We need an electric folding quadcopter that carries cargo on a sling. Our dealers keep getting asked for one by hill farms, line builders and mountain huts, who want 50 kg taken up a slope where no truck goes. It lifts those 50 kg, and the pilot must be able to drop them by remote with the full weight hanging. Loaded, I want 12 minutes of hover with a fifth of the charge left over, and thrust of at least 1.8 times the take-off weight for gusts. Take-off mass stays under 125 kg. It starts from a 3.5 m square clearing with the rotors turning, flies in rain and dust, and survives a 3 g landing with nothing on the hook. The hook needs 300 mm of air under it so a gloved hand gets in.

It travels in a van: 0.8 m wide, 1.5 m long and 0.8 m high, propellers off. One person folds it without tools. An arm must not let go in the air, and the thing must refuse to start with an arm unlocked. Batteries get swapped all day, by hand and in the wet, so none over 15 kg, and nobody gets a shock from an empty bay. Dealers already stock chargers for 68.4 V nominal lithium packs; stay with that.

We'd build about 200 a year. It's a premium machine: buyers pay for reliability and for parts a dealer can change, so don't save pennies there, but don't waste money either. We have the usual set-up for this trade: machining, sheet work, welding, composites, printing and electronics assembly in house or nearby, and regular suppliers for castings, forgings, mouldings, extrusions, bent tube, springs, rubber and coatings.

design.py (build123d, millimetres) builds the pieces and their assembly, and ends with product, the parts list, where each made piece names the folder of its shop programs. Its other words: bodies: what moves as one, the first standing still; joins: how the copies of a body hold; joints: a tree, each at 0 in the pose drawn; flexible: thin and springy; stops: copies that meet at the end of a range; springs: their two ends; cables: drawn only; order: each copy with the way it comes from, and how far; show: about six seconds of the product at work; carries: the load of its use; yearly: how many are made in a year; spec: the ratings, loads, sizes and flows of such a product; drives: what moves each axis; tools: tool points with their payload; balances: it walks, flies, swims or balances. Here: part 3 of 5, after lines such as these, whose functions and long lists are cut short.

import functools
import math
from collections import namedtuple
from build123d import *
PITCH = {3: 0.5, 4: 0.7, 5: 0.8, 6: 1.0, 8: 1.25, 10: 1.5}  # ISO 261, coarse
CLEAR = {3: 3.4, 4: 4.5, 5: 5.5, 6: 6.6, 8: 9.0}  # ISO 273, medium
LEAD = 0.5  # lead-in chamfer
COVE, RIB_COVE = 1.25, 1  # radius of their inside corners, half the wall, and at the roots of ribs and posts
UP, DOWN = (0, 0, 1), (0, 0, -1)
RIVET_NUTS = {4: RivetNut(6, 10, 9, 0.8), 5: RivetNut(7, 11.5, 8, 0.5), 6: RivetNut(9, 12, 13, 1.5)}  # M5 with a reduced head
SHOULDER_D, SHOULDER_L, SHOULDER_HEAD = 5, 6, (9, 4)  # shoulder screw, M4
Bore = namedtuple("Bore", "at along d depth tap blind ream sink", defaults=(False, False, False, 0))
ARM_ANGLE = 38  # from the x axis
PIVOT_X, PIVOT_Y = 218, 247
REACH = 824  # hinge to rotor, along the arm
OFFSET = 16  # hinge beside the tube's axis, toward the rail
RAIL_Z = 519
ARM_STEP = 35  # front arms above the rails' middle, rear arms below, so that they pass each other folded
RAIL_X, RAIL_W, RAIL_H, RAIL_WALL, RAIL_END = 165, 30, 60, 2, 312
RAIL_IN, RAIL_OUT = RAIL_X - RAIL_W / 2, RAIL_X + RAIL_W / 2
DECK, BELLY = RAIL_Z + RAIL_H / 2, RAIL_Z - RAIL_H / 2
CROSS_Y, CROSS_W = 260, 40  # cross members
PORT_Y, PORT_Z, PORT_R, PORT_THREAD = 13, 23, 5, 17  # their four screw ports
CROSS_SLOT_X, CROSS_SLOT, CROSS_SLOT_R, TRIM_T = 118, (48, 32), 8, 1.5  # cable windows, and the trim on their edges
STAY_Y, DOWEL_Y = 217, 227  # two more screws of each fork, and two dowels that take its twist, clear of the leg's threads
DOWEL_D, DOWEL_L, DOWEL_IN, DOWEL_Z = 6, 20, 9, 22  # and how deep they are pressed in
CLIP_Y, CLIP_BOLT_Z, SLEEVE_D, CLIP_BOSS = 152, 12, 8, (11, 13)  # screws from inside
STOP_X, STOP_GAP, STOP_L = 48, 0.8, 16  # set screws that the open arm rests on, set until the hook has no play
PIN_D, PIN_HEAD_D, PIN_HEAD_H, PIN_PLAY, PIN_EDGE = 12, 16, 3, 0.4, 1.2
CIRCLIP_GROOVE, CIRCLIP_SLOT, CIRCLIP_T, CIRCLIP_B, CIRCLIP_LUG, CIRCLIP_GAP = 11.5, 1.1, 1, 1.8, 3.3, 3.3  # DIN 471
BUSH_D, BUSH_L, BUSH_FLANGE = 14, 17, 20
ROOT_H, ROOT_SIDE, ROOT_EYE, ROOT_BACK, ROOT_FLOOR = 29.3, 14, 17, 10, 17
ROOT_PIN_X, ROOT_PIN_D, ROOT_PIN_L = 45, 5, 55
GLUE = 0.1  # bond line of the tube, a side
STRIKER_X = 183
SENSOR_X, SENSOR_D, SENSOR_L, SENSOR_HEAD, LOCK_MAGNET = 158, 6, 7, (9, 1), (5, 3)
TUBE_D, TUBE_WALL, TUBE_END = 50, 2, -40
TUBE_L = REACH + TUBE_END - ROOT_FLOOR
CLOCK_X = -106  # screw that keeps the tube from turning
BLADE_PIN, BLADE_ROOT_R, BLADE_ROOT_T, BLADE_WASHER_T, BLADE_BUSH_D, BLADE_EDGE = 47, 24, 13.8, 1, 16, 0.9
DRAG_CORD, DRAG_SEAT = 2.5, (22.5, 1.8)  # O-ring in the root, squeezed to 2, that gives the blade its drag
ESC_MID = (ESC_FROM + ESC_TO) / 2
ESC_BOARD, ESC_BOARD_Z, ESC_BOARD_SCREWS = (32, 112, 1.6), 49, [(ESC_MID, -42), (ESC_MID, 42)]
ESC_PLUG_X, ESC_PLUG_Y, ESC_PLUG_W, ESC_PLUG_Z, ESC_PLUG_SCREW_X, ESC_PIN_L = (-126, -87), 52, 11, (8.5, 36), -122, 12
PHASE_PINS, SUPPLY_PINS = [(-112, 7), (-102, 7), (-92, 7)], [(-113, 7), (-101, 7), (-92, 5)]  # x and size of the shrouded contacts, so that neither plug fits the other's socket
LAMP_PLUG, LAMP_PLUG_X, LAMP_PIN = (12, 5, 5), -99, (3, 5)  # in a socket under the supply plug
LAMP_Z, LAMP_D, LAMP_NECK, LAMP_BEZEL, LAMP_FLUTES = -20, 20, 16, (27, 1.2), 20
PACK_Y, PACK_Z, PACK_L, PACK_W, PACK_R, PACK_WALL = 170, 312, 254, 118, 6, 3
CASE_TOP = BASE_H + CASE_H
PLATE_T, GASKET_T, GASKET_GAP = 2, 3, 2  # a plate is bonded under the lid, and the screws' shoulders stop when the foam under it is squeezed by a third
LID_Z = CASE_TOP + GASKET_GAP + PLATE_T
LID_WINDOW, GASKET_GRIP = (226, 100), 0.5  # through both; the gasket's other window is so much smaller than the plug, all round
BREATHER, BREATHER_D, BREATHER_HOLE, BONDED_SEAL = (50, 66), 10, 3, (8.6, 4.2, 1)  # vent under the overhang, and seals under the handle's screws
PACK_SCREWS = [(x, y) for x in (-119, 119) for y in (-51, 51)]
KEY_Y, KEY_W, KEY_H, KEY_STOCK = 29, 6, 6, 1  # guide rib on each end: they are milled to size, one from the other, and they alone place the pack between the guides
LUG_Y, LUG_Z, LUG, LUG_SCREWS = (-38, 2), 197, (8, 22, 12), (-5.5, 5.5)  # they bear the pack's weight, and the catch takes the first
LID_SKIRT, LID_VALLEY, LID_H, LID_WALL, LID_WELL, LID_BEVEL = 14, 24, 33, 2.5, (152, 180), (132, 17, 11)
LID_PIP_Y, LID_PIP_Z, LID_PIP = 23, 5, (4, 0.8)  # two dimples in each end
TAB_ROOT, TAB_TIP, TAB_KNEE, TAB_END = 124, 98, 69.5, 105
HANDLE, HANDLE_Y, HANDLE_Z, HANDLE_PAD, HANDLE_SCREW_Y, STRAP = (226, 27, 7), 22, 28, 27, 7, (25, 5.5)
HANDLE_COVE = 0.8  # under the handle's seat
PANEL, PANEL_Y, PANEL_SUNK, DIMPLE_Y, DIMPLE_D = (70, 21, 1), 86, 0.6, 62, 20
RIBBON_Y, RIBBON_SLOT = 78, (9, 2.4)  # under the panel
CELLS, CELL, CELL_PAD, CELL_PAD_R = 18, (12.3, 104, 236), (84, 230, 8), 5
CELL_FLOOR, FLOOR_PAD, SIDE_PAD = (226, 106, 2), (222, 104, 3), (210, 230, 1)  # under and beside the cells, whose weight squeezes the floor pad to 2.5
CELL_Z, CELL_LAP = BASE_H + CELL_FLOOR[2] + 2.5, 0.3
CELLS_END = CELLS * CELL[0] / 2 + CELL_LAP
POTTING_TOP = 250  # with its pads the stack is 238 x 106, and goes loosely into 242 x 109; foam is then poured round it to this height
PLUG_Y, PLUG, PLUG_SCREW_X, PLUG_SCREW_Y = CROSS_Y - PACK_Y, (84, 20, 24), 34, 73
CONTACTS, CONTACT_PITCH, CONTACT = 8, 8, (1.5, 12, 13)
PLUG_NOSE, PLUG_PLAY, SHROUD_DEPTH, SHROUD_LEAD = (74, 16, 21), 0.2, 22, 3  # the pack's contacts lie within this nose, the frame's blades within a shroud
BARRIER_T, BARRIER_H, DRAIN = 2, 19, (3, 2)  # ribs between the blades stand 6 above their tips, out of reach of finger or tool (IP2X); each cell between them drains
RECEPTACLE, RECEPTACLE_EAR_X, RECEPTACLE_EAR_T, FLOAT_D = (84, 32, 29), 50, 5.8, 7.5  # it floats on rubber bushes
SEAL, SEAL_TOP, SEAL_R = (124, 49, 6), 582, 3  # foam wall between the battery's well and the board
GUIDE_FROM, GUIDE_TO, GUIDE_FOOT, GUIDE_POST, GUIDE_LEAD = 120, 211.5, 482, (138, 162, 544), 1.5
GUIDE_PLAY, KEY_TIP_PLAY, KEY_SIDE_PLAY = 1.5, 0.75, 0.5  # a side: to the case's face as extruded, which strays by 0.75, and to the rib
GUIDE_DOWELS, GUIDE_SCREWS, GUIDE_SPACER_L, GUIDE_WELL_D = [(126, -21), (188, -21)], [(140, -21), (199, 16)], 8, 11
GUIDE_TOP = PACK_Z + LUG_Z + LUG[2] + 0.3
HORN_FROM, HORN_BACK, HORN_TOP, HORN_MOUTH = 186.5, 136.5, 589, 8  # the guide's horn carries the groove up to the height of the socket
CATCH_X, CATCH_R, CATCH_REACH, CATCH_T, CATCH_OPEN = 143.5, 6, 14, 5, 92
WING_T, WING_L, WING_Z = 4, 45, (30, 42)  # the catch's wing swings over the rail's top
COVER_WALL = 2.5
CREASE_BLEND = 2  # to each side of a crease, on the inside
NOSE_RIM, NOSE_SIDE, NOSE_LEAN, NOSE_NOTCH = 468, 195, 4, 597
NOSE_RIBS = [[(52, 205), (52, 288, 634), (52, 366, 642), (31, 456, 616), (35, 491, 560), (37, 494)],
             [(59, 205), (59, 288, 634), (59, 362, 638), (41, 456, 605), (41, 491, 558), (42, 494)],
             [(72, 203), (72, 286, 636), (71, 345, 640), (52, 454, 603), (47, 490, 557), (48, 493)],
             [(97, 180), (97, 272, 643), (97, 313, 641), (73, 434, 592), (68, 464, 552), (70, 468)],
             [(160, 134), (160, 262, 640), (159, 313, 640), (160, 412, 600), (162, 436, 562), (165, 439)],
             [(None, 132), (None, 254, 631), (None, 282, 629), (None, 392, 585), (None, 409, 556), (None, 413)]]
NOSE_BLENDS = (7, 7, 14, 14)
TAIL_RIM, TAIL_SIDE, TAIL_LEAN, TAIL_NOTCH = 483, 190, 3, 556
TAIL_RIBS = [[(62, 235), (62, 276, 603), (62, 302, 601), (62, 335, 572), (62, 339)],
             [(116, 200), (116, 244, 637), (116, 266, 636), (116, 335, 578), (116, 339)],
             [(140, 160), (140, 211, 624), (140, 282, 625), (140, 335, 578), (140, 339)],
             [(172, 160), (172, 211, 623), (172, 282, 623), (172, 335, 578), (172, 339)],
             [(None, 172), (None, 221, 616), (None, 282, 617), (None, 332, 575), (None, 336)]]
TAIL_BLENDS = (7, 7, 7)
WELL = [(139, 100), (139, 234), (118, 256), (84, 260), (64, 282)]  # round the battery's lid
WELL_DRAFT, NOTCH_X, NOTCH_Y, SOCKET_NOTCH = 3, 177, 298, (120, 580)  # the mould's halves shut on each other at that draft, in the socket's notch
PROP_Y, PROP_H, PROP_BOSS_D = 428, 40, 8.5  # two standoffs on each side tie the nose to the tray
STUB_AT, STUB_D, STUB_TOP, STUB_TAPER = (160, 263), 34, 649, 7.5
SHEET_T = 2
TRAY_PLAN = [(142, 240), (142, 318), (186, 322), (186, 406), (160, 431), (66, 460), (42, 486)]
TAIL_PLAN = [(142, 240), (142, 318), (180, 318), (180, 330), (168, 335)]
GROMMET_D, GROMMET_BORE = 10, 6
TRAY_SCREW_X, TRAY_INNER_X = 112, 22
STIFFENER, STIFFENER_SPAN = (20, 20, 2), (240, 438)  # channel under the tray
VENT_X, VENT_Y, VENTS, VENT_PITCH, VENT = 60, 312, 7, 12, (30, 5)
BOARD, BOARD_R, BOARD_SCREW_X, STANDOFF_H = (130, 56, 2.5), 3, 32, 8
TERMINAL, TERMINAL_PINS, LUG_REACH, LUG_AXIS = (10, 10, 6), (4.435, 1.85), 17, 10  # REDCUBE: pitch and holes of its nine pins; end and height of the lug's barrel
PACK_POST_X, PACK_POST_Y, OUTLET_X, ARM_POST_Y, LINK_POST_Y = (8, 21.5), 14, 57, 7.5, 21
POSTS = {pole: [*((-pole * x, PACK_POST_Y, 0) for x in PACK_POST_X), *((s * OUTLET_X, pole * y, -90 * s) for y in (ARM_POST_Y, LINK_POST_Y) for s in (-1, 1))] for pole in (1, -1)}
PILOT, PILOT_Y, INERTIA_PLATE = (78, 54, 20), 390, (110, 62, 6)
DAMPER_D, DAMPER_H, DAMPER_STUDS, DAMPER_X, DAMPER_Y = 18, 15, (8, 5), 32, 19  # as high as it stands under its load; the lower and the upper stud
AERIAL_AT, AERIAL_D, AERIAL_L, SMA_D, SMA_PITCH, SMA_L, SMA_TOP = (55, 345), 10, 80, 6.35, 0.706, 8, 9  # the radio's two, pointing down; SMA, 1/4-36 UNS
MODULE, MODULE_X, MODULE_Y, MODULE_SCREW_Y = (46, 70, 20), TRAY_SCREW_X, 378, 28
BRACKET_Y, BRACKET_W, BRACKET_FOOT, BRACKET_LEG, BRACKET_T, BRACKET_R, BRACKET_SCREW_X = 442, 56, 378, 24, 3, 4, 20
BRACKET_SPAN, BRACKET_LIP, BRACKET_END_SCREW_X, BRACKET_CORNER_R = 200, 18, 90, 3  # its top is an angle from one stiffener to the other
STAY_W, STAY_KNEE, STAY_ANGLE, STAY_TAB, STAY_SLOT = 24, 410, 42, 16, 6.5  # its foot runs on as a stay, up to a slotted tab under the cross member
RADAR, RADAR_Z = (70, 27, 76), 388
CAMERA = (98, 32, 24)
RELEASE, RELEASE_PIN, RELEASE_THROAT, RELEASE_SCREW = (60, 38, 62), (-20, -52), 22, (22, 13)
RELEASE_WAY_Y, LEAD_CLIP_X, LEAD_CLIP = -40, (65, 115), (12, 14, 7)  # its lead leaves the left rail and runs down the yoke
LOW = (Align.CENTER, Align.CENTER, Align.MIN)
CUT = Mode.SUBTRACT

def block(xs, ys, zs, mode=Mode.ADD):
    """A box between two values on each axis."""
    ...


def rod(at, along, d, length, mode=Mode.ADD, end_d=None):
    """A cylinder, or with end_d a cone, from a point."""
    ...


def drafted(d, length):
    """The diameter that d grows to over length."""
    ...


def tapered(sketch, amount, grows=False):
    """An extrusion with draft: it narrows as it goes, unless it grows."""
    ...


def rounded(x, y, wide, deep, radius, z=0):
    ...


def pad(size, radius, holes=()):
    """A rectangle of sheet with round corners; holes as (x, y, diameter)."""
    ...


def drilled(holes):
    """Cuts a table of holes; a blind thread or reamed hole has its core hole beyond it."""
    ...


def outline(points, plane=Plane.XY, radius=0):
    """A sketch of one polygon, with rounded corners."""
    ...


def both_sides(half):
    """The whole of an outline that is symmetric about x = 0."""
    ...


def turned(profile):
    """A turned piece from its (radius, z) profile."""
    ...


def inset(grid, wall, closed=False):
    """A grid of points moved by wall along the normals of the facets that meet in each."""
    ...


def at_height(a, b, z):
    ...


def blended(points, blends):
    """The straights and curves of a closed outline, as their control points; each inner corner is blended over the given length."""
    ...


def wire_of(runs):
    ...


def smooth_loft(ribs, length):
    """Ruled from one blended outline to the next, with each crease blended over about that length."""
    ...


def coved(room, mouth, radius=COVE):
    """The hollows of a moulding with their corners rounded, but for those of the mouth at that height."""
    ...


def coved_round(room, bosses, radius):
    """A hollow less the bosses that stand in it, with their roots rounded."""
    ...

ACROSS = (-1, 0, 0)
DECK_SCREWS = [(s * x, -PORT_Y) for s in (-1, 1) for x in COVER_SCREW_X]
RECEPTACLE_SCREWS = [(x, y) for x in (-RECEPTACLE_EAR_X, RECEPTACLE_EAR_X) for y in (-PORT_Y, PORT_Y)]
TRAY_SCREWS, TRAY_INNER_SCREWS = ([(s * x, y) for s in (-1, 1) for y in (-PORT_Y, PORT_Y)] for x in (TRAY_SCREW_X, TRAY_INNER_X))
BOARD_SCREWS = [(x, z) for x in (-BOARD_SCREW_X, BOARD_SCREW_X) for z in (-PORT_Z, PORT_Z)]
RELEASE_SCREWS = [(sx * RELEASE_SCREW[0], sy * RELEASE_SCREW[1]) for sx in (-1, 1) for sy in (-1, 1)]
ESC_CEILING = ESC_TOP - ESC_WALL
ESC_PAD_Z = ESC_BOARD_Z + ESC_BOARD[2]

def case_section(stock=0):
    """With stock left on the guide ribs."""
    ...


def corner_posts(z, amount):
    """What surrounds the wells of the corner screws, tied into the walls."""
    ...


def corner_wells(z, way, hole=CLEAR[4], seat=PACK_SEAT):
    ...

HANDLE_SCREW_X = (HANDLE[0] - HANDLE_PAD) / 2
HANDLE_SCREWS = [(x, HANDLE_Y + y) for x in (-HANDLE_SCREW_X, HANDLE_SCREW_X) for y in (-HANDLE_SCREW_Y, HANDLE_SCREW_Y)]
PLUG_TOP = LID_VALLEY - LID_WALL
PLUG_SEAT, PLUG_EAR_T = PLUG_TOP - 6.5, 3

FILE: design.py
PLUG_SCREWS = [(x, PLUG_SCREW_Y) for x in (-PLUG_SCREW_X, PLUG_SCREW_X)]
LID_EDGE, LID_SCREW_HOLE = (PACK_L / 2 + 0.5, PACK_W / 2 + 0.5), SHOULDER_D + 0.8
LID_PIPS = [Bore((s * LID_EDGE[0], y, LID_PIP_Z), (-s, 0, 0), *LID_PIP, blind=True) for s in (-1, 1) for y in (-LID_PIP_Y, LID_PIP_Y)]


def tab_plan(wall=0):
    return outline(both_sides([(TAB_ROOT / 2 - wall, LID_EDGE[1] - wall - 12), (TAB_ROOT / 2 - wall, TAB_KNEE - wall), (TAB_TIP / 2 - wall, TAB_END - wall)]), radius=4)


def lid_body(wall=0):
    """A skirt and a bevelled top, with the overhang for the plug; with wall, the room inside."""
    x, y = (edge - wall for edge in LID_EDGE)
    with BuildPart() as body:
        for z, less in ((0, 0), (LID_SKIRT - wall / 2, 0.3), (LID_H - wall, 12)):
            with BuildSketch(Plane.XY.offset(z)):
                RectangleRounded(2 * (x - less), 2 * (y - less * 0.6), PACK_R + 0.5 - wall)
        loft(ruled=True)
        well = [(LID_WELL[0] / 2 + wall / 2, LID_VALLEY - wall), (LID_WELL[1] / 2 + 8 + wall / 2, LID_H + 3 - wall), (LID_WELL[1] / 2 + 8 + wall / 2, LID_H + 4)]
        extrude(outline(both_sides(well), Plane.XZ), PACK_W, both=True, mode=CUT)
        wide, run, drop = LID_BEVEL
        with BuildSketch(Plane.XY.offset(LID_VALLEY - wall)):
            add(outline(both_sides([(wide / 2 + 10 + wall, -y - 10), (wide / 2 + wall, run - y - wall / 2)])))
        with BuildSketch(Plane.XY.offset(LID_VALLEY - drop - wall)):
            add(outline(both_sides([(wide / 2 + wall, -y - 10), (wide / 2 - 5 + wall, -y - wall / 2)])))
        loft(ruled=True, mode=CUT)
        add(tapered(tab_plan(wall), LID_VALLEY - wall))
    return body.part


def handle_seat(wall=0):
    return tapered(rounded(0, HANDLE_Y, HANDLE[0] + 0.6 + 2 * wall, HANDLE[1] + 0.6 + 2 * wall, 2 + wall, HANDLE_Z - wall), 10, grows=True)


def lid_outside():
    with BuildPart() as lid:
        add(lid_body())
        add(handle_seat(), mode=CUT)
        add(corner_wells(0, UP, LID_SCREW_HOLE, CASE_TOP + SHOULDER_L - LID_Z), mode=CUT)
        extrude(rounded(0, PANEL_Y, PANEL[0] + 0.4, PANEL[1] + 0.4, 2, LID_VALLEY), -PANEL_SUNK, mode=CUT)
        rod((0, DIMPLE_Y, LID_VALLEY), DOWN, DIMPLE_D, PANEL_SUNK, CUT)
    return lid.part


def lid_moulding():
    with BuildPart() as room:
        hollow, = coved(lid_body(LID_WALL) - corner_posts(0, LID_H), 0)
        add(coved_round(hollow, [handle_seat(LID_WALL)], HANDLE_COVE))
        for x, y in PLUG_SCREWS:
            rod((x, y, PLUG_SEAT), UP, 6.5, 10, CUT, drafted(6.5, 10))
            rod((x, y, PLUG_SEAT), UP, 2.4, 7.5, end_d=2.2)
    with BuildPart() as lid:
        add(lid_outside())
        add(room.part, mode=CUT)
        drilled([Bore((x, y, HANDLE_Z), DOWN, CLEAR[4], LID_WALL) for x, y in HANDLE_SCREWS])
        extrude(rounded(0, RIBBON_Y, *RIBBON_SLOT, 1, LID_VALLEY), -LID_WALL, mode=CUT)
    return lid.part


def make_pack_lid():
    with BuildPart() as lid:
        add(lid_moulding())
        drilled(LID_PIPS)
    return lid.part


def under_lid(plug_play, screw_hole, breather_hole):
    """The lid's outline, with a window for the leads and one round the plug."""
    with BuildSketch() as plan:
        RectangleRounded(2 * LID_EDGE[0], 2 * LID_EDGE[1], PACK_R + 0.5)
        add(tab_plan())
        RectangleRounded(*LID_WINDOW, 5, mode=CUT)
        with Locations((0, PLUG_Y - 1)):
            Rectangle(PLUG[0] + 2 * plug_play, PLUG[1] - 2 + 2 * plug_play, mode=CUT)
        with Locations(*PACK_SCREWS):
            Circle(screw_hole / 2, mode=CUT)
        with Locations(BREATHER):
            Circle(breather_hole / 2, mode=CUT)
    return plan.sketch


def make_plug_plate():
    """Closes the lid's overhang from below, and gives the gasket one flat face all round."""
    with BuildPart() as plate:
        extrude(under_lid(0.4, LID_SCREW_HOLE, BREATHER_HOLE), PLATE_T)
    return plate.part


def make_lid_gasket():
    """Stuck to the plate; it seals on the case's end, and grips the plug and the screws' shoulders."""
    with BuildPart() as gasket:
        extrude(under_lid(-GASKET_GRIP, SHOULDER_D, 2 * BREATHER_HOLE), GASKET_T)
    return gasket.part


def make_cell_pad():
    """Lets the pouches swell, and keeps them off the case."""
    return pad(CELL_PAD, CELL_PAD_R)


def make_side_pad():
    """Keeps the pouches off the case's ribs, as the stack goes in and afterwards."""
    return pad(SIDE_PAD, CELL_PAD_R)


def make_floor_pad():
    return pad(FLOOR_PAD, CELL_PAD_R)


def make_cell_floor():
    """Spreads the cells' weight over the base's ribs."""
    return pad(CELL_FLOOR, CELL_PAD_R)


def make_potting():
    """Between the case and the padded stack; what runs down into the base isn't drawn"""
    with BuildPart() as potting:
        with BuildSketch(Plane.XY.offset(CELL_Z + FLOOR_PAD[2])):
            add(Face(case_section().face().inner_wires().sort_by(SortBy.LENGTH)[-1]))
            for size in ((2 * CELLS_END, CELL[1]), (2 * (CELLS_END + CELL_PAD[2]), CELL_PAD[0]), (SIDE_PAD[0], CELL[1] + 2 * SIDE_PAD[2])):
                Rectangle(*size, mode=CUT)
        extrude(amount=POTTING_TOP - CELL_Z - FLOOR_PAD[2])
    return potting.part


RECEPTACLE_TOP = DECK + RECEPTACLE[2]
PACK_LEAD_Z, PACK_DATA_X = RECEPTACLE_TOP - 5, -35
SEAL_Z = SEAL_TOP - SEAL[1] / 2
SEAL_HOLES = [*((s * x, PACK_LEAD_Z - SEAL_Z, 6) for s in (-1, 1) for x in PACK_POST_X), (-PACK_DATA_X, PACK_LEAD_Z - SEAL_Z, 3), *((x, RAIL_Z + z - SEAL_Z, 7) for x, z in BOARD_SCREWS if z > 0)]


def make_socket_seal():
    """Stuck to the cross member; the cover's notch is pushed down over it, and the pack's leads pass through."""
    return pad(SEAL, SEAL_R, SEAL_HOLES)


LUG_SEAT = 3.5
LUG_HOLES = [hole for y in LUG_SCREWS for hole in (Bore((LUG[0], y, 0), ACROSS, CLEAR[4], LUG[0]), Bore((LUG[0], y, 0), ACROSS, 7.5, LUG[0] - LUG_SEAT, blind=True))]


def make_pack_lug():
    with BuildPart() as lug:
        with BuildSketch(Plane.YZ):
            RectangleRounded(LUG[1], LUG[2], 2)
        extrude(amount=LUG[0])
        drilled(LUG_HOLES)
    return lug.part


CATCH_Y = PACK_Y + LUG_Y[0]  # clear of the covers, where a finger reaches it
GUIDE_FACE, GUIDE_POST_FROM = PACK_L / 2 + GUIDE_PLAY, CATCH_Y + CATCH_R + 0.1
GUIDE_GROOVE = [(PACK_Y + KEY_Y + y, z) for y, z in both_sides([(KEY_W / 2 + KEY_SIDE_PLAY, GUIDE_FOOT - 6), (KEY_W / 2 + KEY_SIDE_PLAY, HORN_TOP - HORN_MOUTH),
                                                                (KEY_W / 2 + KEY_SIDE_PLAY + 7, HORN_TOP + 6)])]
GUIDE_GROOVE_DEPTH, GUIDE_SEAT = KEY_H + KEY_TIP_PLAY - GUIDE_PLAY, RAIL_IN - RIVET_NUTS[5].thick - GUIDE_SPACER_L
GUIDE_BOLT_HOLES = [*(Bore((GUIDE_FACE, y, RAIL_Z + z), (1, 0, 0), d, to - GUIDE_FACE, blind=to < RAIL_IN) for y, z in GUIDE_SCREWS for d, to in ((SLEEVE_D + 0.2, RAIL_IN), (GUIDE_WELL_D, GUIDE_SEAT))),
                    *(Bore((GUIDE_FACE, CLIP_Y, RAIL_Z + z), (1, 0, 0), GUIDE_WELL_D, RAIL_IN - GUIDE_FACE) for z in (-CLIP_BOLT_Z, CLIP_BOLT_Z))]  # the clip's screws pass without touching
GUIDE_HOLES = [Bore((CATCH_X, CATCH_Y, GUIDE_TOP), DOWN, 5, 10, blind=True),
               *(Bore((RAIL_IN, y, RAIL_Z + z), ACROSS, DOWEL_D - 0.1, DOWEL_IN, blind=True) for y, z in GUIDE_DOWELS)]


def guide_seats():
    """Open toward the pack and upward."""
    return [Plane.YZ.offset(GUIDE_FACE) * rounded(PACK_Y + y, PACK_Z + LUG_Z + 10, LUG[1] + 7, 20, 3.2) for y in LUG_Y]


@functools.cache
def make_guide_left():
    """Inside the rail at +x, +y: a horn with the groove for the pack's rib, seats for its lugs, and a post that stops the catch."""
    with BuildPart() as guide:
        block((GUIDE_FACE, RAIL_IN), (GUIDE_FROM, GUIDE_TO), (GUIDE_FOOT, GUIDE_TOP))
        block((GUIDE_POST[0], RAIL_IN), (GUIDE_POST_FROM, GUIDE_POST[1]), (GUIDE_TOP, GUIDE_POST[2]))
        block((GUIDE_FACE, RAIL_IN), (HORN_FROM, GUIDE_TO), (GUIDE_TOP, GUIDE_POST[2]))  # shoulder for the upper screw
        block((GUIDE_FACE, HORN_BACK), (HORN_FROM, GUIDE_TO), (GUIDE_FOOT, HORN_TOP))
        chamfer(guide.edges().filter_by(Axis.Y).group_by(Axis.Z)[-1].sort_by(Axis.X)[0], GUIDE_LEAD)
        extrude(outline(GUIDE_GROOVE, Plane.YZ.offset(GUIDE_FACE)), GUIDE_GROOVE_DEPTH, mode=CUT)
        for seat in guide_seats():
            extrude(seat, GUIDE_POST[0] - GUIDE_FACE, mode=CUT)
        drilled(GUIDE_BOLT_HOLES + GUIDE_HOLES)
    return guide.part


def make_guide_right():
    with BuildPart() as guide:
        add(mirror(make_guide_left(), Plane.YZ, mode=Mode.PRIVATE))
    return guide.part


CATCH_HOLES = [Bore((0, 0, CATCH_T), DOWN, 5.1, CATCH_T)]


def catch_foot():
    with BuildSketch() as foot:
        Circle(CATCH_R)
        with Locations((-CATCH_REACH / 2, 0)):
            Rectangle(CATCH_REACH, 2 * CATCH_R)
        fillet(foot.vertices().group_by(Axis.X)[0], WING_T / 2 - 0.1)
    return foot.sketch


def catch_wing(length=WING_L, z=0):
    return rounded(WING_T / 2 - CATCH_REACH, (CATCH_R - length) / 2, WING_T, CATCH_R + length, WING_T / 2 - 0.1, z)


def make_catch():
    """Turn button over the pack's lug; a stem rises from its nose to the wing."""
    with BuildPart() as catch:
        extrude(catch_foot(), CATCH_T)
        extrude(catch_wing(CATCH_R), WING_Z[0])
        extrude(catch_wing(z=WING_Z[0]), WING_Z[1] - WING_Z[0])
        drilled(CATCH_HOLES)
    return catch.part


def make_catch_mirrored():
    with BuildPart() as catch:
        add(mirror(make_catch(), Plane.XZ, mode=Mode.PRIVATE))
    return catch.part


# ---------------------------------------------------------------- covers and trays, built toward +y
def cover_body(ribs, blends, rim, side, lean, wall, below):
    """The solid under a cover's skin, or wall further in; it reaches below the rim."""
    slope = math.tan(math.radians(lean))
    rows = [[Vector(p[0] or 0, p[1], p[2] if len(p) > 2 else rim) for p in rib] for rib in ribs]
    rows[-1] = [Vector(side - (p.Z - rim) * slope, p.Y, p.Z) for p in rows[-1]]
    rows = inset([[Vector(-p.X, p.Y, p.Z) for p in rows[0]], *rows], -wall)[1:]
    rows = [[at_height(row[0], row[1], rim - below), *row[1:-1], at_height(row[-1], row[-2], rim - below)] for row in rows]
    off_side = lambda p: side - wall - (p.Z - rim) * slope - p.X
    rows[-1] = [a + (b - a) * (off_side(a) / (off_side(a) - off_side(b))) for a, b in zip(rows[-2], rows[-1])]
    rows = [[Vector(-p.X, p.Y, p.Z) for p in row] for row in reversed(rows)] + rows
    outlines = [blended(row, [b - wall / 3 for b in blends]) for row in rows]
    if not wall:
        return Solid.make_loft([wire_of(runs) for runs in outlines], ruled=True)
    room = smooth_loft(outlines, CREASE_BLEND)
    flanks = room.faces().sort_by(Axis.X)
    return room.fillet(COVE, [edge for edge in flanks[0].edges() + flanks[-1].edges() if edge.center().Z > rim])


def well(wall):
    """The step round the battery's lid, whose floor lies on the cross member."""
    with BuildPart() as room:
        with BuildSketch(Plane.XY.offset(DECK + COVER_WALL - wall)):
            add(outline(both_sides(WELL), radius=8))
            if wall:
                offset(amount=wall)
        extrude(amount=120, taper=-WELL_DRAFT)
        if not wall:
            fillet(room.faces().sort_by(Axis.Z)[0].edges(), COVE)
    return room.part


def with_well(body, wall):
    """On the inside, the corner between the skin and the well's wall is rounded."""
    step = well(wall)
    stepped = body - step
    return stepped.fillet(COVE, [edge for edge in new_edges(body, step, combined=stepped) if edge.center().Z > DECK + 1]) if wall else stepped


def antenna_stub(wall):
    r, top, slope = STUB_D / 2 - wall, STUB_TOP - wall, math.tan(math.radians(STUB_TAPER))
    edge = [(r, top)] if wall else [(r - 1.5, top), (r + 1.5 * slope, top - 1.5)]
    stub = turned([(0, top), *edge, (r + 32 * slope, top - 32), (0, top - 32)])
    return coved(stub, top - 32)[0] if wall else stub


@functools.cache
def nose_body(wall=0, below=0):
    with BuildPart() as body:
        add(with_well(cover_body(NOSE_RIBS, NOSE_BLENDS, NOSE_RIM, NOSE_SIDE, NOSE_LEAN, wall, below), wall))
    return body.part


@functools.cache
def tail_body(wall=0, below=0):
    skin = with_well(cover_body(TAIL_RIBS, TAIL_BLENDS, TAIL_RIM, TAIL_SIDE, TAIL_LEAN, wall, below), wall)
    stubs = [Pos(s * STUB_AT[0], STUB_AT[1]) * Rot(0, 0, -90) * antenna_stub(wall) for s in (-1, 1)]
    with BuildPart() as body:
        add([skin, *stubs])
        if not wall:
            fillet(new_edges(skin, *stubs, combined=body.part), COVE)
    return body.part


def cover_openings(notch):
    """For the frame, the hinges, the battery and its socket."""
    lean = 0.02 * (notch - 440)
    with BuildPart() as openings:
        extrude(outline([(0, 440), (NOTCH_Y + lean, 440), (NOTCH_Y + 0.02 * (notch - DECK), DECK), (0, DECK)], Plane.YZ), 220, both=True)
        for s in (-1, 1):
            extrude(outline([(0, 440), (NOTCH_Y + lean, 440), (NOTCH_Y, notch), (0, notch)], Plane.YZ.offset(s * NOTCH_X)), s * 40)
        block((-WELL[0][0] + 2, WELL[0][0] - 2), (0, CROSS_Y - CROSS_W / 2 - 4), (DECK - 1, DECK + COVER_WALL + 1))
        extrude(outline(both_sides([(SOCKET_NOTCH[0] / 2 + 1, DECK - 1), (SOCKET_NOTCH[0] / 2, SOCKET_NOTCH[1])]), Plane.XZ), -NOTCH_Y)
        for x, y in DECK_SCREWS:
            rod((x, CROSS_Y + y, DECK - 1), UP, CLEAR[4], COVER_WALL + 2)
    return openings.part


PROPS, PROP_TOP = [(x, PROP_Y) for x in (-TRAY_SCREW_X, TRAY_SCREW_X)], BELLY + 2 * PROP_H


@functools.cache
def nose_room():
    """What lies within the nose, less the bosses for the standoffs' inserts."""
    with BuildPart() as room:
        add(nose_body(COVER_WALL, 1))
        for x, y in PROPS:
            with Locations((x, y, PROP_TOP)):
                add(turned([(2.5, 0), (PROP_BOSS_D / 2, 0), (drafted(PROP_BOSS_D, 30) / 2, 30), (2, 30), (2.5, 8)]), mode=CUT)
    return room.part


def tail_room():
    return tail_body(COVER_WALL, 1)


def make_nose_cover():
    with BuildPart() as cover:
        add(nose_body())
        add(nose_room(), mode=CUT)
        add(cover_openings(NOSE_NOTCH), mode=CUT)
    return cover.part


def make_tail_cover():
    with BuildPart() as cover:
        add(tail_body())
        add(tail_room(), mode=CUT)
        add(cover_openings(TAIL_NOTCH), mode=CUT)
    return cover.part


PLATE_HOLES = [Bore((x, CROSS_Y + y, 0), UP, CLEAR[4], SHEET_T) for x, y in TRAY_SCREWS + TRAY_INNER_SCREWS]
AERIALS = [(s * AERIAL_AT[0], AERIAL_AT[1]) for s in (-1, 1)]
MODULE_SCREWS = [(x, MODULE_Y + y) for x in (-MODULE_X, MODULE_X) for y in (-MODULE_SCREW_Y, MODULE_SCREW_Y)]
BRACKET_SCREWS = [(s * x, BRACKET_Y - 16) for x in (BRACKET_SCREW_X, BRACKET_END_SCREW_X) for s in (-1, 1)]
CAMERA_WAY, RADAR_WAY = (-42, 448), (0, BRACKET_Y + 14)
DAMPERS = [(x, PILOT_Y + y) for x in (-DAMPER_X, DAMPER_X) for y in (-DAMPER_Y, DAMPER_Y)]
TRAY_HOLES = [*PLATE_HOLES, *(Bore((x, y, 0), UP, CLEAR[3], SHEET_T) for x, y in MODULE_SCREWS + DAMPERS), *(Bore((x, y, 0), UP, CLEAR[4], SHEET_T) for x, y in BRACKET_SCREWS + PROPS),
              *(Bore((x, y, 0), UP, GROMMET_D, SHEET_T) for x, y in (CAMERA_WAY, RADAR_WAY)), *(Bore((x, y, 0), UP, CLEAR[6], SHEET_T) for x, y in AERIALS)]


def make_tray():
    with BuildPart() as tray:
        extrude(outline(both_sides(TRAY_PLAN), radius=3), SHEET_T)
        with BuildSketch():  # cooling slots under the board
            with Locations((-VENT_X, VENT_Y), (VENT_X, VENT_Y)):
                with GridLocations(VENT_PITCH, 0, VENTS, 1):
                    SlotOverall(*VENT, rotation=90)
        extrude(amount=SHEET_T, mode=CUT)
        drilled(TRAY_HOLES)
    return tray.part


INERTIA_HOLES = [Bore((x, y - PILOT_Y, 0), UP, 3, INERTIA_PLATE[2], tap=True) for x, y in DAMPERS]


def make_inertia_plate():
    """Of non-magnetic steel, for the compass."""
    with BuildPart() as plate:
        add(pad(INERTIA_PLATE, 5))
        drilled(INERTIA_HOLES)
    return plate.part


STIFFENER_HOLES = [Bore((0, y, 0), DOWN, CLEAR[d], STIFFENER[2]) for d, ys in ((4, (CROSS_Y - PORT_Y, CROSS_Y + PORT_Y, PROP_Y)), (3, (MODULE_Y - MODULE_SCREW_Y, MODULE_Y + MODULE_SCREW_Y))) for y in ys]


def make_stiffener():
    """Its back lies under the tray, at z = 0."""
    wide, high, wall = STIFFENER
    with BuildPart() as channel:
        block((-wide / 2, wide / 2), STIFFENER_SPAN, (-high, 0))
        block((wall - wide / 2, wide / 2 - wall), STIFFENER_SPAN, (-high, -wall), CUT)
        drilled(STIFFENER_HOLES)
    return channel.part


def make_tail_plate():
    with BuildPart() as plate:
        extrude(outline(both_sides(TAIL_PLAN), radius=3), SHEET_T)
        drilled(PLATE_HOLES)
    return plate.part


TRAY_Z = BELLY - SHEET_T
RADAR_SCREWS = [(x, RADAR_Z + z) for x in (-BRACKET_SCREW_X, BRACKET_SCREW_X) for z in (15, RADAR[2] - 15)]
CAMERA_SCREWS = [(x, BRACKET_Y - 16) for x in (-BRACKET_SCREW_X / 2, BRACKET_SCREW_X / 2)]
STAY_Y = CROSS_Y + PORT_Y
STAY_SCREWS = [(x, STAY_Y) for x in (-TRAY_INNER_X, TRAY_INNER_X)]
STAY_TOP = STAY_KNEE - (TRAY_Z - BRACKET_T - BRACKET_FOOT) / math.tan(math.radians(STAY_ANGLE))  # where its underside meets the tab's


def make_bracket():
    """A channel under the tray, stayed to the cross member: the radar on its web, the camera under its foot."""
    t, back, tab = BRACKET_T, BRACKET_Y - BRACKET_LEG, STAY_Y - STAY_TAB / 2
    shift = t * math.tan(math.radians(STAY_ANGLE / 2))
    outer = [(back, TRAY_Z), (BRACKET_Y, TRAY_Z), (BRACKET_Y, BRACKET_FOOT), (STAY_KNEE, BRACKET_FOOT), (STAY_TOP, TRAY_Z - t), (tab, TRAY_Z - t)]
    inner = [(back, TRAY_Z - t), (BRACKET_Y - t, TRAY_Z - t), (BRACKET_Y - t, BRACKET_FOOT + t), (STAY_KNEE + shift, BRACKET_FOOT + t), (STAY_TOP + shift, TRAY_Z), (tab, TRAY_Z)]
    with BuildPart() as bracket:
        with BuildSketch(Plane.YZ) as section:
            add(outline(outer + inner[::-1]))
            for corners, radius in (([*inner[1:4], outer[4]], BRACKET_R), ([*outer[1:4], inner[4]], BRACKET_R + t)):
                fillet([v for v in section.vertices() if any(math.dist((v.X, v.Y), corner) < 0.01 for corner in corners)], radius)
        extrude(amount=BRACKET_SPAN / 2, both=True)
        with BuildSketch(Plane.XZ):  # beside the web
            with Locations((BRACKET_W / 2, TRAY_Z - BRACKET_LIP)):
                RectangleRounded(BRACKET_SPAN, BRACKET_SPAN, BRACKET_CORNER_R, align=(Align.MIN, Align.MAX))
            mirror(about=Plane.YZ)
        extrude(amount=-BRACKET_Y, mode=CUT)
        with BuildSketch():  # beside the stay and its tab
            with Locations((STAY_W / 2, back)):
                RectangleRounded(BRACKET_SPAN, back - tab - STAY_TAB, BRACKET_CORNER_R, align=(Align.MIN, Align.MAX))
            with Locations((BRACKET_W / 2, back)):
                Rectangle(BRACKET_SPAN, back, align=(Align.MIN, Align.MAX))
            mirror(about=Plane.YZ)
            with Locations(*STAY_SCREWS):
                SlotOverall(STAY_SLOT, CLEAR[4], rotation=90)
        extrude(amount=TRAY_Z, mode=CUT)
        drilled([*(Bore((x, y, TRAY_Z), DOWN, CLEAR[4], BRACKET_T) for x, y in BRACKET_SCREWS), *(Bore((x, BRACKET_Y, z), (0, -1, 0), CLEAR[3], BRACKET_T) for x, z in RADAR_SCREWS),
                 *(Bore((x, y, BRACKET_FOOT), UP, CLEAR[3], BRACKET_T) for x, y in CAMERA_SCREWS)])
    return bracket.part


def make_board():
    """Power distribution: one behind each battery socket."""
    with BuildPart() as board:
        with BuildSketch():
            RectangleRounded(*BOARD[:2], BOARD_R)
            with Locations(*BOARD_SCREWS):
                Circle(1.6, mode=CUT)
            with Locations(*((x, y) for posts in POSTS.values() for x, y, _ in posts)), GridLocations(TERMINAL_PINS[0], TERMINAL_PINS[0], 3, 3):
                Circle(TERMINAL_PINS[1] / 2, mode=CUT)
        extrude(amount=BOARD[2])
    return board.part


# ---------------------------------------------------------------- standard parts and bought units
HEADS = {"ISO4762": {3: (5.5, 3, 2.5), 4: (7, 4, 3), 5: (8.5, 5, 4), 6: (10, 6, 5)}, "ISO7380": {3: (5.7, 1.65, 2), 4: (7.6, 2.2, 2.5), 5: (9.5, 2.75, 3), 6: (10.5, 3.3, 4)},
         "ISO10642": {6: (13.44, 3.72, 4), 8: (17.92, 4.96, 5)}, "TAPPING": {2.9: (5.5, 2.4, 2)}}  # head diameter, height, key
NUTS = {3: (5.5, 2.4, 4), 4: (7, 3.2, 5), 5: (8, 4.7, 6.2), 8: (13, 6.8, 9.2)}  # lock nuts: across flats, hexagon, overall


def make_screw(standard, d, length):
    head, height, key = HEADS[standard][d]
    r, h = d / 2, head / 2
    top = {"ISO4762": [(r, 0), (h, 0), (h, 0.9 * height), (0.91 * h, height), (0, height)], "ISO10642": [(r, -height), (h, 0), (0, 0)]}.get(
        standard, [(r, 0), (h, 0), (h, 0.15 * height), (0.8 * h, 0.65 * height), (0.45 * h, height), (0, height)])
    with BuildPart() as screw:
        add(turned([(0, -length), (0.76 * r, -length), (r, 0.24 * r - length), *top]))
        with BuildSketch(Plane.XY.offset(top[-1][1])):
            RegularPolygon(key / 2, 6, major_radius=False)
        extrude(amount=-0.55 * height, mode=CUT)
    return screw.part


def make_lock_nut(d):
    flats, hexagon, height = NUTS[d]
    with BuildPart() as nut:
        with BuildSketch():
            RegularPolygon(flats / 2, 6, major_radius=False)
        extrude(amount=hexagon)
        rod((0, 0, hexagon), UP, 0.94 * flats, height - hexagon, end_d=0.8 * flats)
        rod((0, 0, 0), UP, d, height, CUT)
    return nut.part


def make_tube(outside, bore, length):
    """Rings, washers, sleeves and inserts, from z = 0."""
    with BuildPart() as tube:
        rod((0, 0, 0), UP, outside, length)
        rod((0, 0, 0), UP, bore, length, CUT)
    return tube.part


def make_insert(d, length):
    return turned([(d / 2, 0), (d / 2 + 0.5, 0), (d / 2 + 0.5, -length), (d / 2, -length)])


def make_dowel(d, length):
    with BuildPart() as pin:
        rod((0, 0, 0), UP, d, length)
        chamfer(pin.edges().filter_by(GeomType.CIRCLE), d / 10 if length > d else 0.2)
    return pin.part


def make_damper():
    """Stands on z = 0; its hollow isn't drawn"""
    r, (lower, upper) = DAMPER_D / 2, DAMPER_STUDS
    with BuildPart() as damper:
        rod((0, 0, 0), UP, DAMPER_D, DAMPER_H)
        fillet(damper.edges().filter_by(GeomType.CIRCLE), r / 3)
        rod((0, 0, -lower), UP, 3, lower + DAMPER_H + upper)
    return damper.part


def make_grommet():
    bore, neck, lip = GROMMET_BORE / 2, GROMMET_D / 2, GROMMET_D / 2 + 1.5
    return turned([(bore, -1.5), (lip - 1, -1.5), (lip, 0), (neck, 0), (neck, SHEET_T), (lip, SHEET_T), (lip - 1, SHEET_T + 1.5), (bore, SHEET_T + 1.5)])


def make_edge_trim():
    """A channel strip, laid round the edge of a window in a 2 mm wall."""
    def plan(grow, z):
        return rounded(0, 0, CROSS_SLOT[0] + 2 * grow, CROSS_SLOT[1] + 2 * grow, CROSS_SLOT_R + grow, z)

    with BuildPart() as trim:
        extrude(plan(0, 0), RAIL_WALL)
        for z in (-TRIM_T, RAIL_WALL):
            extrude(plan(TRIM_T, z), TRIM_T)
        extrude(plan(-TRIM_T, -TRIM_T), RAIL_WALL + 2 * TRIM_T, mode=CUT)
    return trim.part


def make_rivet_nut(d):
    # Without the bulge that setting throws up behind the wall
    hole, length, head, thick = RIVET_NUTS[d]
    return turned([(d / 2, -thick), (head / 2, -thick), (head / 2, 0), (hole / 2, 0), (hole / 2, length - LEAD), (hole / 2 - LEAD, length), (d / 2, length)])


def make_lead_clip():
    long, wide, high = LEAD_CLIP
    with BuildPart() as clip:
        add(pad((long, wide, 1.5), 2))
        block((-4, 4), (-3.5, 3.5), (0, high))
        rod((-long / 2, 0, high / 2), (1, 0, 0), 4, long, CUT)
        block((-long / 2, long / 2), (-1.4, 1.4), (high / 2, high), CUT)
    return clip.part


def make_drag_ring():
    with BuildPart() as ring:
        Torus((BLADE_BUSH_D + DRAG_CORD) / 2 + 0.25, DRAG_CORD / 2)
    return ring.part


def make_aerial_socket():
    """Its hexagon lies on the tray, at z = 0."""
    with BuildPart() as socket:
        with BuildSketch():
            RegularPolygon(4, 6, major_radius=False)
        extrude(amount=2)
        rod((0, 0, 0), UP, 4.5, SMA_TOP)
        rod((0, 0, 0), DOWN, SMA_D, SMA_L)
    return socket.part


def make_aerial():
    r = AERIAL_D / 2
    return turned([(0, -SMA_L), (SMA_D / 2, -SMA_L), (SMA_D / 2, 0), (r, 0), (r, -20), (r - 1, 1 - AERIAL_L), (r - 2, -AERIAL_L), (0, -AERIAL_L)])

def make_bush():
    return turned([(PIN_D / 2, 1), (BUSH_FLANGE / 2, 1), (BUSH_FLANGE / 2, 0), (BUSH_D / 2, 0), (BUSH_D / 2, 1.6 - BUSH_L), (BUSH_D / 2 - 0.2, 1 - BUSH_L), (PIN_D / 2, 1 - BUSH_L)])


def make_circlip():
    inner = CIRCLIP_GROOVE / 2
    with BuildPart() as ring:
        with BuildSketch():
            with Locations((0, 0.2 * CIRCLIP_B)):
                Circle(inner + 0.8 * CIRCLIP_B)
            with Locations((0, -inner)):
                Rectangle(3 * CIRCLIP_GAP, 2 * CIRCLIP_LUG)
            Circle(inner + CIRCLIP_LUG, mode=Mode.INTERSECT)
            Circle(inner, mode=CUT)
            with Locations((0, -inner)):
                Rectangle(CIRCLIP_GAP, 2 * inner, mode=CUT)
            with Locations((-CIRCLIP_GAP, -inner - 0.8), (CIRCLIP_GAP, -inner - 0.8)):
                Circle(0.85, mode=CUT)
        extrude(amount=CIRCLIP_T)
    return ring.part


def make_set_screw():
    with BuildPart() as screw:
        add(turned([(0, 0), (2.5, 0), (2.5, 0.6 - STOP_L), (1.9, -STOP_L), (0, -STOP_L)]))
        with BuildSketch():
            RegularPolygon(1.25, 6, major_radius=False)
        extrude(amount=-6, mode=CUT)
    return screw.part


def make_shoulder_screw():
    with BuildPart() as screw:
        r, head, top = SHOULDER_D / 2, SHOULDER_HEAD[0] / 2, SHOULDER_L + SHOULDER_HEAD[1]
        add(turned([(0, -8), (2, -8), (2, -2), (1.5, -2), (1.5, 0), (r, 0), (r, SHOULDER_L), (head, SHOULDER_L), (head, top - LEAD), (head - LEAD, top), (0, top)]))
        with BuildSketch(Plane.XY.offset(top)):
            RegularPolygon(1.25, 6, major_radius=False)
        extrude(amount=-2, mode=CUT)
    return screw.part


def make_standoff(d, high):
    flats, undercut = NUTS[d][0], 1.5 * PITCH[d]
    with BuildPart() as standoff:
        rod((0, 0, 0), UP, 1.18 * flats, high)
        chamfer(standoff.edges().filter_by(GeomType.CIRCLE), 0.08 * flats)
        with BuildSketch():
            RegularPolygon(flats / 2, 6, major_radius=False, rotation=30)
        extrude(amount=high, mode=Mode.INTERSECT)
        rod((0, 0, high), DOWN, d, 2 * d, CUT)
        rod((0, 0, 0), DOWN, d - 1.3 * PITCH[d], undercut)
        rod((0, 0, -undercut), DOWN, d, 2 * d - undercut)
        chamfer(standoff.edges().group_by(Axis.Z)[0], 0.6 * PITCH[d])
    return standoff.part


TUBE_FLANK = -OFFSET - TUBE_D / 2  # toward the lever


def make_arm_tube():
    """Along the arm, in the hinge's coordinates; the clocking screw's hole goes through both walls, so that one tube suits all arms."""
    with BuildPart() as tube:
        rod((ROOT_FLOOR, -OFFSET, 0), (1, 0, 0), TUBE_D, TUBE_L)
        rod((ROOT_FLOOR, -OFFSET, 0), (1, 0, 0), TUBE_D - 2 * TUBE_WALL, TUBE_L, CUT)
        drilled([Bore((x, -OFFSET, TUBE_D / 2), DOWN, d, TUBE_D) for x, d in ((ROOT_PIN_X, ROOT_PIN_D + 0.05), (REACH + CLOCK_X, 5.1))])
        drilled([Bore((x, TUBE_FLANK, 0), (0, 1, 0), d, 2 * TUBE_WALL) for x, d in ((SENSOR_X, SENSOR_D + GLUE), (STRIKER_X, RIVET_NUTS[4].hole))])
    return tube.part


def make_sensor():
    """Pushed into the tube's wall up to its head."""
    r, (head, thick) = SENSOR_D / 2, SENSOR_HEAD
    return turned([(0, -SENSOR_L), (r - LEAD, -SENSOR_L), (r, LEAD - SENSOR_L), (r, 0), (head / 2, 0), (head / 2, thick), (0, thick)])


ESC_UNDER = ESC_BOARD_Z - 8
ESC_PLUGS = {"Phase plug": (ESC_PLUG_Y, PHASE_PINS), "Supply plug": (-ESC_PLUG_Y, SUPPLY_PINS)}
ESC_PLUG_HOLES = [Bore((ESC_PLUG_SCREW_X, y, ESC_PLUG_Z[1]), UP, 3, 10) for y, _ in ESC_PLUGS.values()]


def esc_plug_plan(y, z):
    return rounded(sum(ESC_PLUG_X) / 2, y, ESC_PLUG_X[1] - ESC_PLUG_X[0], ESC_PLUG_W, 2, z)


def make_esc_board():
    """Potted, with its two sockets cast in; a gap pad on top reaches the case, and the capacitors make the bulge below."""
    with BuildPart() as esc:
        extrude(rounded(ESC_MID, 0, *ESC_BOARD[:2], 3, ESC_UNDER), ESC_CEILING - ESC_UNDER)
        extrude(rounded(ESC_MID, 0, ESC_BOARD[0], 62, 3, ESC_UNDER), -5)
        for y, pins in ESC_PLUGS.values():
            extrude(esc_plug_plan(y, ESC_PLUG_Z[1]), ESC_CEILING - ESC_PLUG_Z[1])
            drilled([Bore((x, y, ESC_PLUG_Z[1]), UP, d + 0.2, ESC_PIN_L + 0.5, sink=d + 1.2) for x, d in pins])
        drilled(ESC_PLUG_HOLES)
        for x, y in ESC_BOARD_SCREWS:
            drilled([Bore((x, y, ESC_PAD_Z), DOWN, 3.2, ESC_BOARD[2]), Bore((x, y, ESC_PAD_Z), UP, 8, 10), Bore((x, y, ESC_BOARD_Z), DOWN, 7, 10)])
    return esc.part


def make_esc_plug(name):
    """A sealed angle plug, held by one screw; its leads leave toward the motor."""
    y, pins = ESC_PLUGS[name]
    foot, top = ESC_PLUG_Z
    with BuildPart() as plug:
        extrude(esc_plug_plan(y, foot), top - foot)
        for x, d in pins:
            rod((x, y, top), UP, d, ESC_PIN_L)
        chamfer(plug.edges().group_by(Axis.Z)[-1], LEAD)
        rod((ESC_PLUG_SCREW_X, y, foot), UP, CLEAR[3], top - foot, CUT)
        if pins is SUPPLY_PINS:
            rod((LAMP_PLUG_X, y, foot), UP, *LAMP_PIN, CUT)
    return plug.part


def make_lamp_plug():
    """Hangs from z = 0."""
    with BuildPart() as plug:
        extrude(rounded(0, 0, *LAMP_PLUG[:2], 1), -LAMP_PLUG[2])
        rod((0, 0, 0), UP, LAMP_PIN[0], LAMP_PIN[1] - 0.5)
    return plug.part


def make_lamp():
    """A lens in a fluted bezel."""
    r, neck, (bezel, thick) = LAMP_D / 2, LAMP_NECK / 2 - 0.1, LAMP_BEZEL
    with BuildPart() as lamp:
        add(turned([(0, -6), (neck, -6), (neck, 0), (bezel / 2, 0), (bezel / 2, thick), (r, thick), (r - 1, 1.8), (r - 2, thick), (4, 2.4), (0, 2.6)]))
        with BuildSketch(Plane.XY.offset(thick)):
            with PolarLocations(r + 0.5, LAMP_FLUTES):
                Rectangle(bezel / 2 - r, 1.5, align=(Align.MIN, Align.CENTER))
        extrude(amount=-thick / 2, mode=CUT)
    return lamp.part


def make_cells():
    """18 pouch cells in series, taped together, with the board that links their tabs."""
    thick, wide, high = CELL
    with BuildPart() as cells:
        with BuildSketch():
            with GridLocations(thick, 0, CELLS, 1):
                RectangleRounded(thick + 2 * CELL_LAP, wide, 3)
        extrude(amount=high)
        with Locations((0, 0, high)):
            with GridLocations(2 * thick, 56, CELLS // 2, 2):
                Box(thick + 2, 24, 6, align=LOW)
        block((-110, 110), (-46, 46), (high + 6, high + 8))
    return cells.part


BMS_Z = CELL_Z + CELL[2] + 8


def make_bms():
    with BuildPart() as bms:
        Box(150, 80, 3, align=LOW)
        with Locations((0, -8, 3)):
            with GridLocations(12, 16, 10, 2):
                Box(10, 12, 2.5, align=LOW)
        with Locations((-20, 26, 3), (20, 26, 3)):
            Box(14, 14, 15, align=LOW)
    return bms.part


PLUG_FOOT = RECEPTACLE_TOP + 1 - PACK_Z - LID_Z


def make_plug():
    """In the lid's coordinates; sprung contacts lie deep in its slots, out of a finger's reach."""
    with BuildPart() as plug:
        block((-PLUG[0] / 2, PLUG[0] / 2), (PLUG_Y - PLUG[1] / 2, PLUG_Y + PLUG[1] / 2 - 2), (PLUG_FOOT, PLUG_TOP))
        block((-PLUG[0] / 2, PLUG[0] / 2), (PLUG_Y - 22, PLUG_Y), (PLUG_SEAT - PLUG_EAR_T, PLUG_SEAT))
        extrude(rounded(0, PLUG_Y, *PLUG_NOSE[:2], 3, PLUG_FOOT), -PLUG_NOSE[2])
        chamfer(plug.edges().group_by(Axis.Z)[0], 1)
        with Locations((0, PLUG_Y, PLUG_FOOT - PLUG_NOSE[2])):
            with GridLocations(CONTACT_PITCH, 0, CONTACTS, 1):
                Box(CONTACT[0] + 3 * PLUG_PLAY, CONTACT[1] + 3 * PLUG_PLAY, CONTACT[2], align=LOW, mode=CUT)
            with GridLocations(CONTACT_PITCH, 0, CONTACTS + 1, 1):
                Box(BARRIER_T + 3 * PLUG_PLAY, PLUG[1], BARRIER_H - 1, align=LOW, mode=CUT)
        drilled([Bore((x, y, PLUG_SEAT), DOWN, 3.2, PLUG_EAR_T) for x, y in PLUG_SCREWS])
    return plug.part


def make_receptacle():
    with BuildPart() as socket:
        with BuildSketch():
            RectangleRounded(*RECEPTACLE[:2], 3)
        extrude(amount=RECEPTACLE[2])
        with BuildSketch():
            RectangleRounded(2 * RECEPTACLE_EAR_X + 12, CROSS_W - 2, 4)
        extrude(amount=RECEPTACLE_EAR_T)
        floor = RECEPTACLE[2] - SHROUD_DEPTH
        extrude(rounded(0, 0, PLUG_NOSE[0] + 2 * PLUG_PLAY, PLUG_NOSE[1] + 2 * PLUG_PLAY, 3 + PLUG_PLAY, floor), SHROUD_DEPTH, mode=CUT)
        chamfer(socket.faces().sort_by(Axis.Z)[-1].inner_wires()[0].edges(), SHROUD_LEAD)
        with Locations((0, 0, floor)):
            with GridLocations(CONTACT_PITCH, 0, CONTACTS, 1):
                Box(*CONTACT, align=LOW)
            with GridLocations(CONTACT_PITCH, 0, CONTACTS + 1, 1):
                Box(BARRIER_T, PLUG_NOSE[1] + 2, BARRIER_H, align=LOW)
        for n in range(CONTACTS + 2):  # toward the pack, away from the board
            x = max(min((n - (CONTACTS + 1) / 2) * CONTACT_PITCH, PLUG_NOSE[0] / 2 - 2), 2 - PLUG_NOSE[0] / 2)
            block((x - DRAIN[0] / 2, x + DRAIN[0] / 2), (-RECEPTACLE[1] / 2, -CONTACT[1] / 2), (floor, floor + DRAIN[1]), CUT)
        drilled([Bore((x, y, 0), UP, FLOAT_D, RECEPTACLE_EAR_T) for x, y in RECEPTACLE_SCREWS])
    return socket.part


HANDLE_HOLES = [Bore((x, y - HANDLE_Y, 0), UP, 4, HANDLE[2] - 0.8) for x, y in HANDLE_SCREWS]


def make_handle():
    # Drawn in one piece, lying flat; under a hand the strap draws out of its end caps and arches
    with BuildPart() as handle:
        with BuildSketch():
            with GridLocations(2 * HANDLE_SCREW_X, 0, 2, 1):
                RectangleRounded(HANDLE_PAD, HANDLE[1], 2)
        extrude(amount=HANDLE[2])
        chamfer(handle.edges().group_by(Axis.Z)[-1], 0.6)
        with BuildSketch(Plane.YZ):
            with Locations((0, STRAP[1] / 2 + 0.3)):
                RectangleRounded(*STRAP, 1.5)
        extrude(amount=HANDLE_SCREW_X, both=True)
        drilled(HANDLE_HOLES)
    return handle.part


def make_panel():
    """Membrane panel: charge lamps and the pack's button."""
    with BuildPart() as panel:
        with BuildSketch():
            RectangleRounded(*PANEL[:2], 2)
        extrude(amount=PANEL[2])
        with Locations((10, 0, PANEL[2])):
            with GridLocations(10, 0, 4, 1):
                Box(7, 9, 0.6, align=LOW)
        with Locations((-24, 0, PANEL[2])):
            Box(13, 13, 1.2, align=LOW)
    return panel.part


def make_unit(size, holes=(), fins=0):
    """A boxed electronic unit, standing on z = 0."""
    with BuildPart() as unit:
        with BuildSketch():
            RectangleRounded(*size[:2], 4)
        extrude(amount=size[2])
        chamfer(unit.faces().sort_by(Axis.Z)[-1].edges(), 1.5)
        if fins:
            with Locations((0, 0, size[2] - 4)):
                with GridLocations(5, 0, fins, 1):
                    Box(3, size[1], 4, align=LOW, mode=CUT)
        drilled(holes)
    return unit.part


MODULE_HOLES = [Bore((0, y, 0), UP, 3, 8) for y in (-MODULE_SCREW_Y, MODULE_SCREW_Y)]
RADAR_HOLES = [Bore((x, -RADAR[1] / 2, z - RADAR_Z), (0, 1, 0), 3, 8) for x, z in RADAR_SCREWS]
CAMERA_GLAND = (-41.5, BRACKET_Y + 10)
CAMERA_HOLES = [Bore((x, y, 0), DOWN, 3, 8) for x, y in CAMERA_SCREWS]


def make_camera():
    """Pilot camera between two lamps, under the bracket's foot."""
    wide, deep, high = CAMERA
    front = BRACKET_Y + 29
    with BuildPart() as camera:
        with BuildSketch(Plane.XZ.offset(-front)):
            with Locations((0, -2 - high / 2)):
                RectangleRounded(wide, high, 9)
        extrude(amount=deep)
        block((-18, 18), (BRACKET_Y - 22, front - 6), (-10, 0))
        rod((0, front, -2 - high / 2), (0, 1, 0), 20, 5)
        rod((0, front + 3.5, -2 - high / 2), (0, 1, 0), 13, 2, CUT)
        for x in (-32, 32):
            rod((x, front - 1.5, -2 - high / 2), (0, 1, 0), 17, 2, CUT)
        block((-46, -30), (front - 28, front - 8), (-3, 5))
        rod((*CAMERA_GLAND, 5), UP, 7, 4)
        drilled(CAMERA_HOLES)
    return camera.part


def make_terminal(d):
    """Threaded block on the board, with the lead's lug screwed on; the lugs pass the liners of the cable ways."""
    head, height, _ = HEADS["ISO4762"][d]
    with BuildPart() as terminal:
        Box(*TERMINAL, align=LOW)
        with Locations((0, 0, -BOARD[2] - 0.5)), GridLocations(TERMINAL_PINS[0], TERMINAL_PINS[0], 3, 3):
            Box(1.1, 1.1, BOARD[2] + 0.5, align=LOW)
        block((-4.5, 4.5), (-5, 10), (TERMINAL[2], TERMINAL[2] + 1.5))
        rod((0, 0, TERMINAL[2] + 1.5), UP, head, height)
        rod((0, LUG_REACH, LUG_AXIS), (0, -1, 0), 7.5, 9)
    return terminal.part


def make_release_case():
    """Hangs from z = 0."""
    (long, wide, high), throat = RELEASE, RELEASE_THROAT / 2
    with BuildPart() as case:
        block((-long / 2, long / 2), (-wide / 2, wide / 2), (-4, 0))
        extrude(outline([(-long / 2, -4), (long / 2, -4), (long / 2, -high), (throat, -high), (throat, -32), (-throat, -32), (-throat, -high), (-long / 2, -high)], Plane.XZ, 3), 8, both=True)
        block((-14, 14), (-wide / 2, wide / 2), (-28, -2))  # motor and worm
        block((-long, long), (-4.2, 4.2), (-high - 1, RELEASE_PIN[1] + 9), CUT)
        rod((RELEASE_PIN[0], -8, RELEASE_PIN[1]), (0, 1, 0), 6, 16)
        drilled([Bore((x, y, 0), DOWN, CLEAR[4], 4) for x, y in RELEASE_SCREWS])
    return case.part


def make_release_jaw():
    with BuildPart() as jaw:
        with BuildSketch(Plane.XZ):
            with Locations((0, RELEASE_PIN[1])):
                SlotCenterToCenter(-2 * RELEASE_PIN[0], 14)
            with Locations(RELEASE_PIN):
                Circle(3.03, mode=CUT)
        extrude(amount=4, both=True)
    return jaw.part


# ---------------------------------------------------------------- where each copy stands, what joins it, and the order of assembly
PLACES, BODIES, JOINS, JOINTS, STOPS, SPRINGS, CABLES, DRIVES, TOOLS = {}, {"frame": []}, *([] for _ in range(7))
HERE = Location()
X, Y, NEG_X, NEG_Y = (1, 0, 0), (0, 1, 0), (-1, 0, 0), (0, -1, 0)


def point(frame, p):
    return [round(v, 3) for v in (frame * Pos(*p)).position]


def way(frame, v):
    return [round(c, 6) for c in (Rot(frame.orientation) * Pos(*v)).position.normalized()]


def facing(p, direction):
    return Plane(p, z_dir=direction).location


def fit(name, body, frame, spots=(HERE,), comes=UP, travel=60):
    """Places copies of a piece in frame, and gives the step that puts them there."""
    names = []
    for spot in spots:
        PLACES.setdefault(name, []).append(frame * spot)
        names.append(f"{name}-{len(PLACES[name])}")
    BODIES.setdefault(body, []).extend(names)
    return {"put": names, "from": way(frame, comes), "travel": travel}


def screws(name, body, frame, points, head, travel=60):
    return fit(name, body, frame, [facing(p, head) for p in points], head, travel)


def one(step):
    return step["put"][0]


def join(step, other, how):
    JOINS.extend([name, one(other), how] for name in step["put"])
    return step


def group(name, steps, frame=HERE, comes=UP, travel=100):
    """Steps done aside, and the one that brings the group."""
    return [{"group": name, "steps": [{"put": steps[0]["put"]}, *steps[1:]]}, {"put": ["@" + name], "from": way(frame, comes), "travel": travel}]


def hinge(name, on, frame, at, axis, **more):
    JOINTS.append({"name": name, "type": "hinge", "on": on, "moves": name, "at": point(frame, at), "axis": way(frame, axis), **more})


def cable(d, finish, *stations):
    CABLES.append({"d": d, "finish": finish + " rubber", "through": [[body, point(frame, p), way(frame, v)] for body, frame, p, v in stations]})


ENDS = {"front": Rot(0, 0, 180), "rear": HERE}  # things that are built toward +y
CORNERS = {"front left": (1, -1), "front right": (-1, -1), "rear left": (1, 1), "rear right": (-1, 1)}


def hinge_frame(corner):
    """x along the arm and y away from the rail: upside down on two corners."""
    sx, sy = CORNERS[corner]
    heading = math.degrees(math.atan2(sy * math.sin(math.radians(ARM_ANGLE)), sx * math.cos(math.radians(ARM_ANGLE))))
    return Pos(sx * PIVOT_X, sy * PIVOT_Y, RAIL_Z - sy * ARM_STEP) * Rot(0, 0, heading) * Rot(180 * (sx * sy > 0), 0, 0)


def pod_frame(corner):
    sx, sy = CORNERS[corner]
    return hinge_frame(corner) * Pos(REACH, -OFFSET, 0) * Rot(180 * (sx * sy > 0), 0, 0)


FORKS, CLIPS, GUIDES = {}, {}, {}
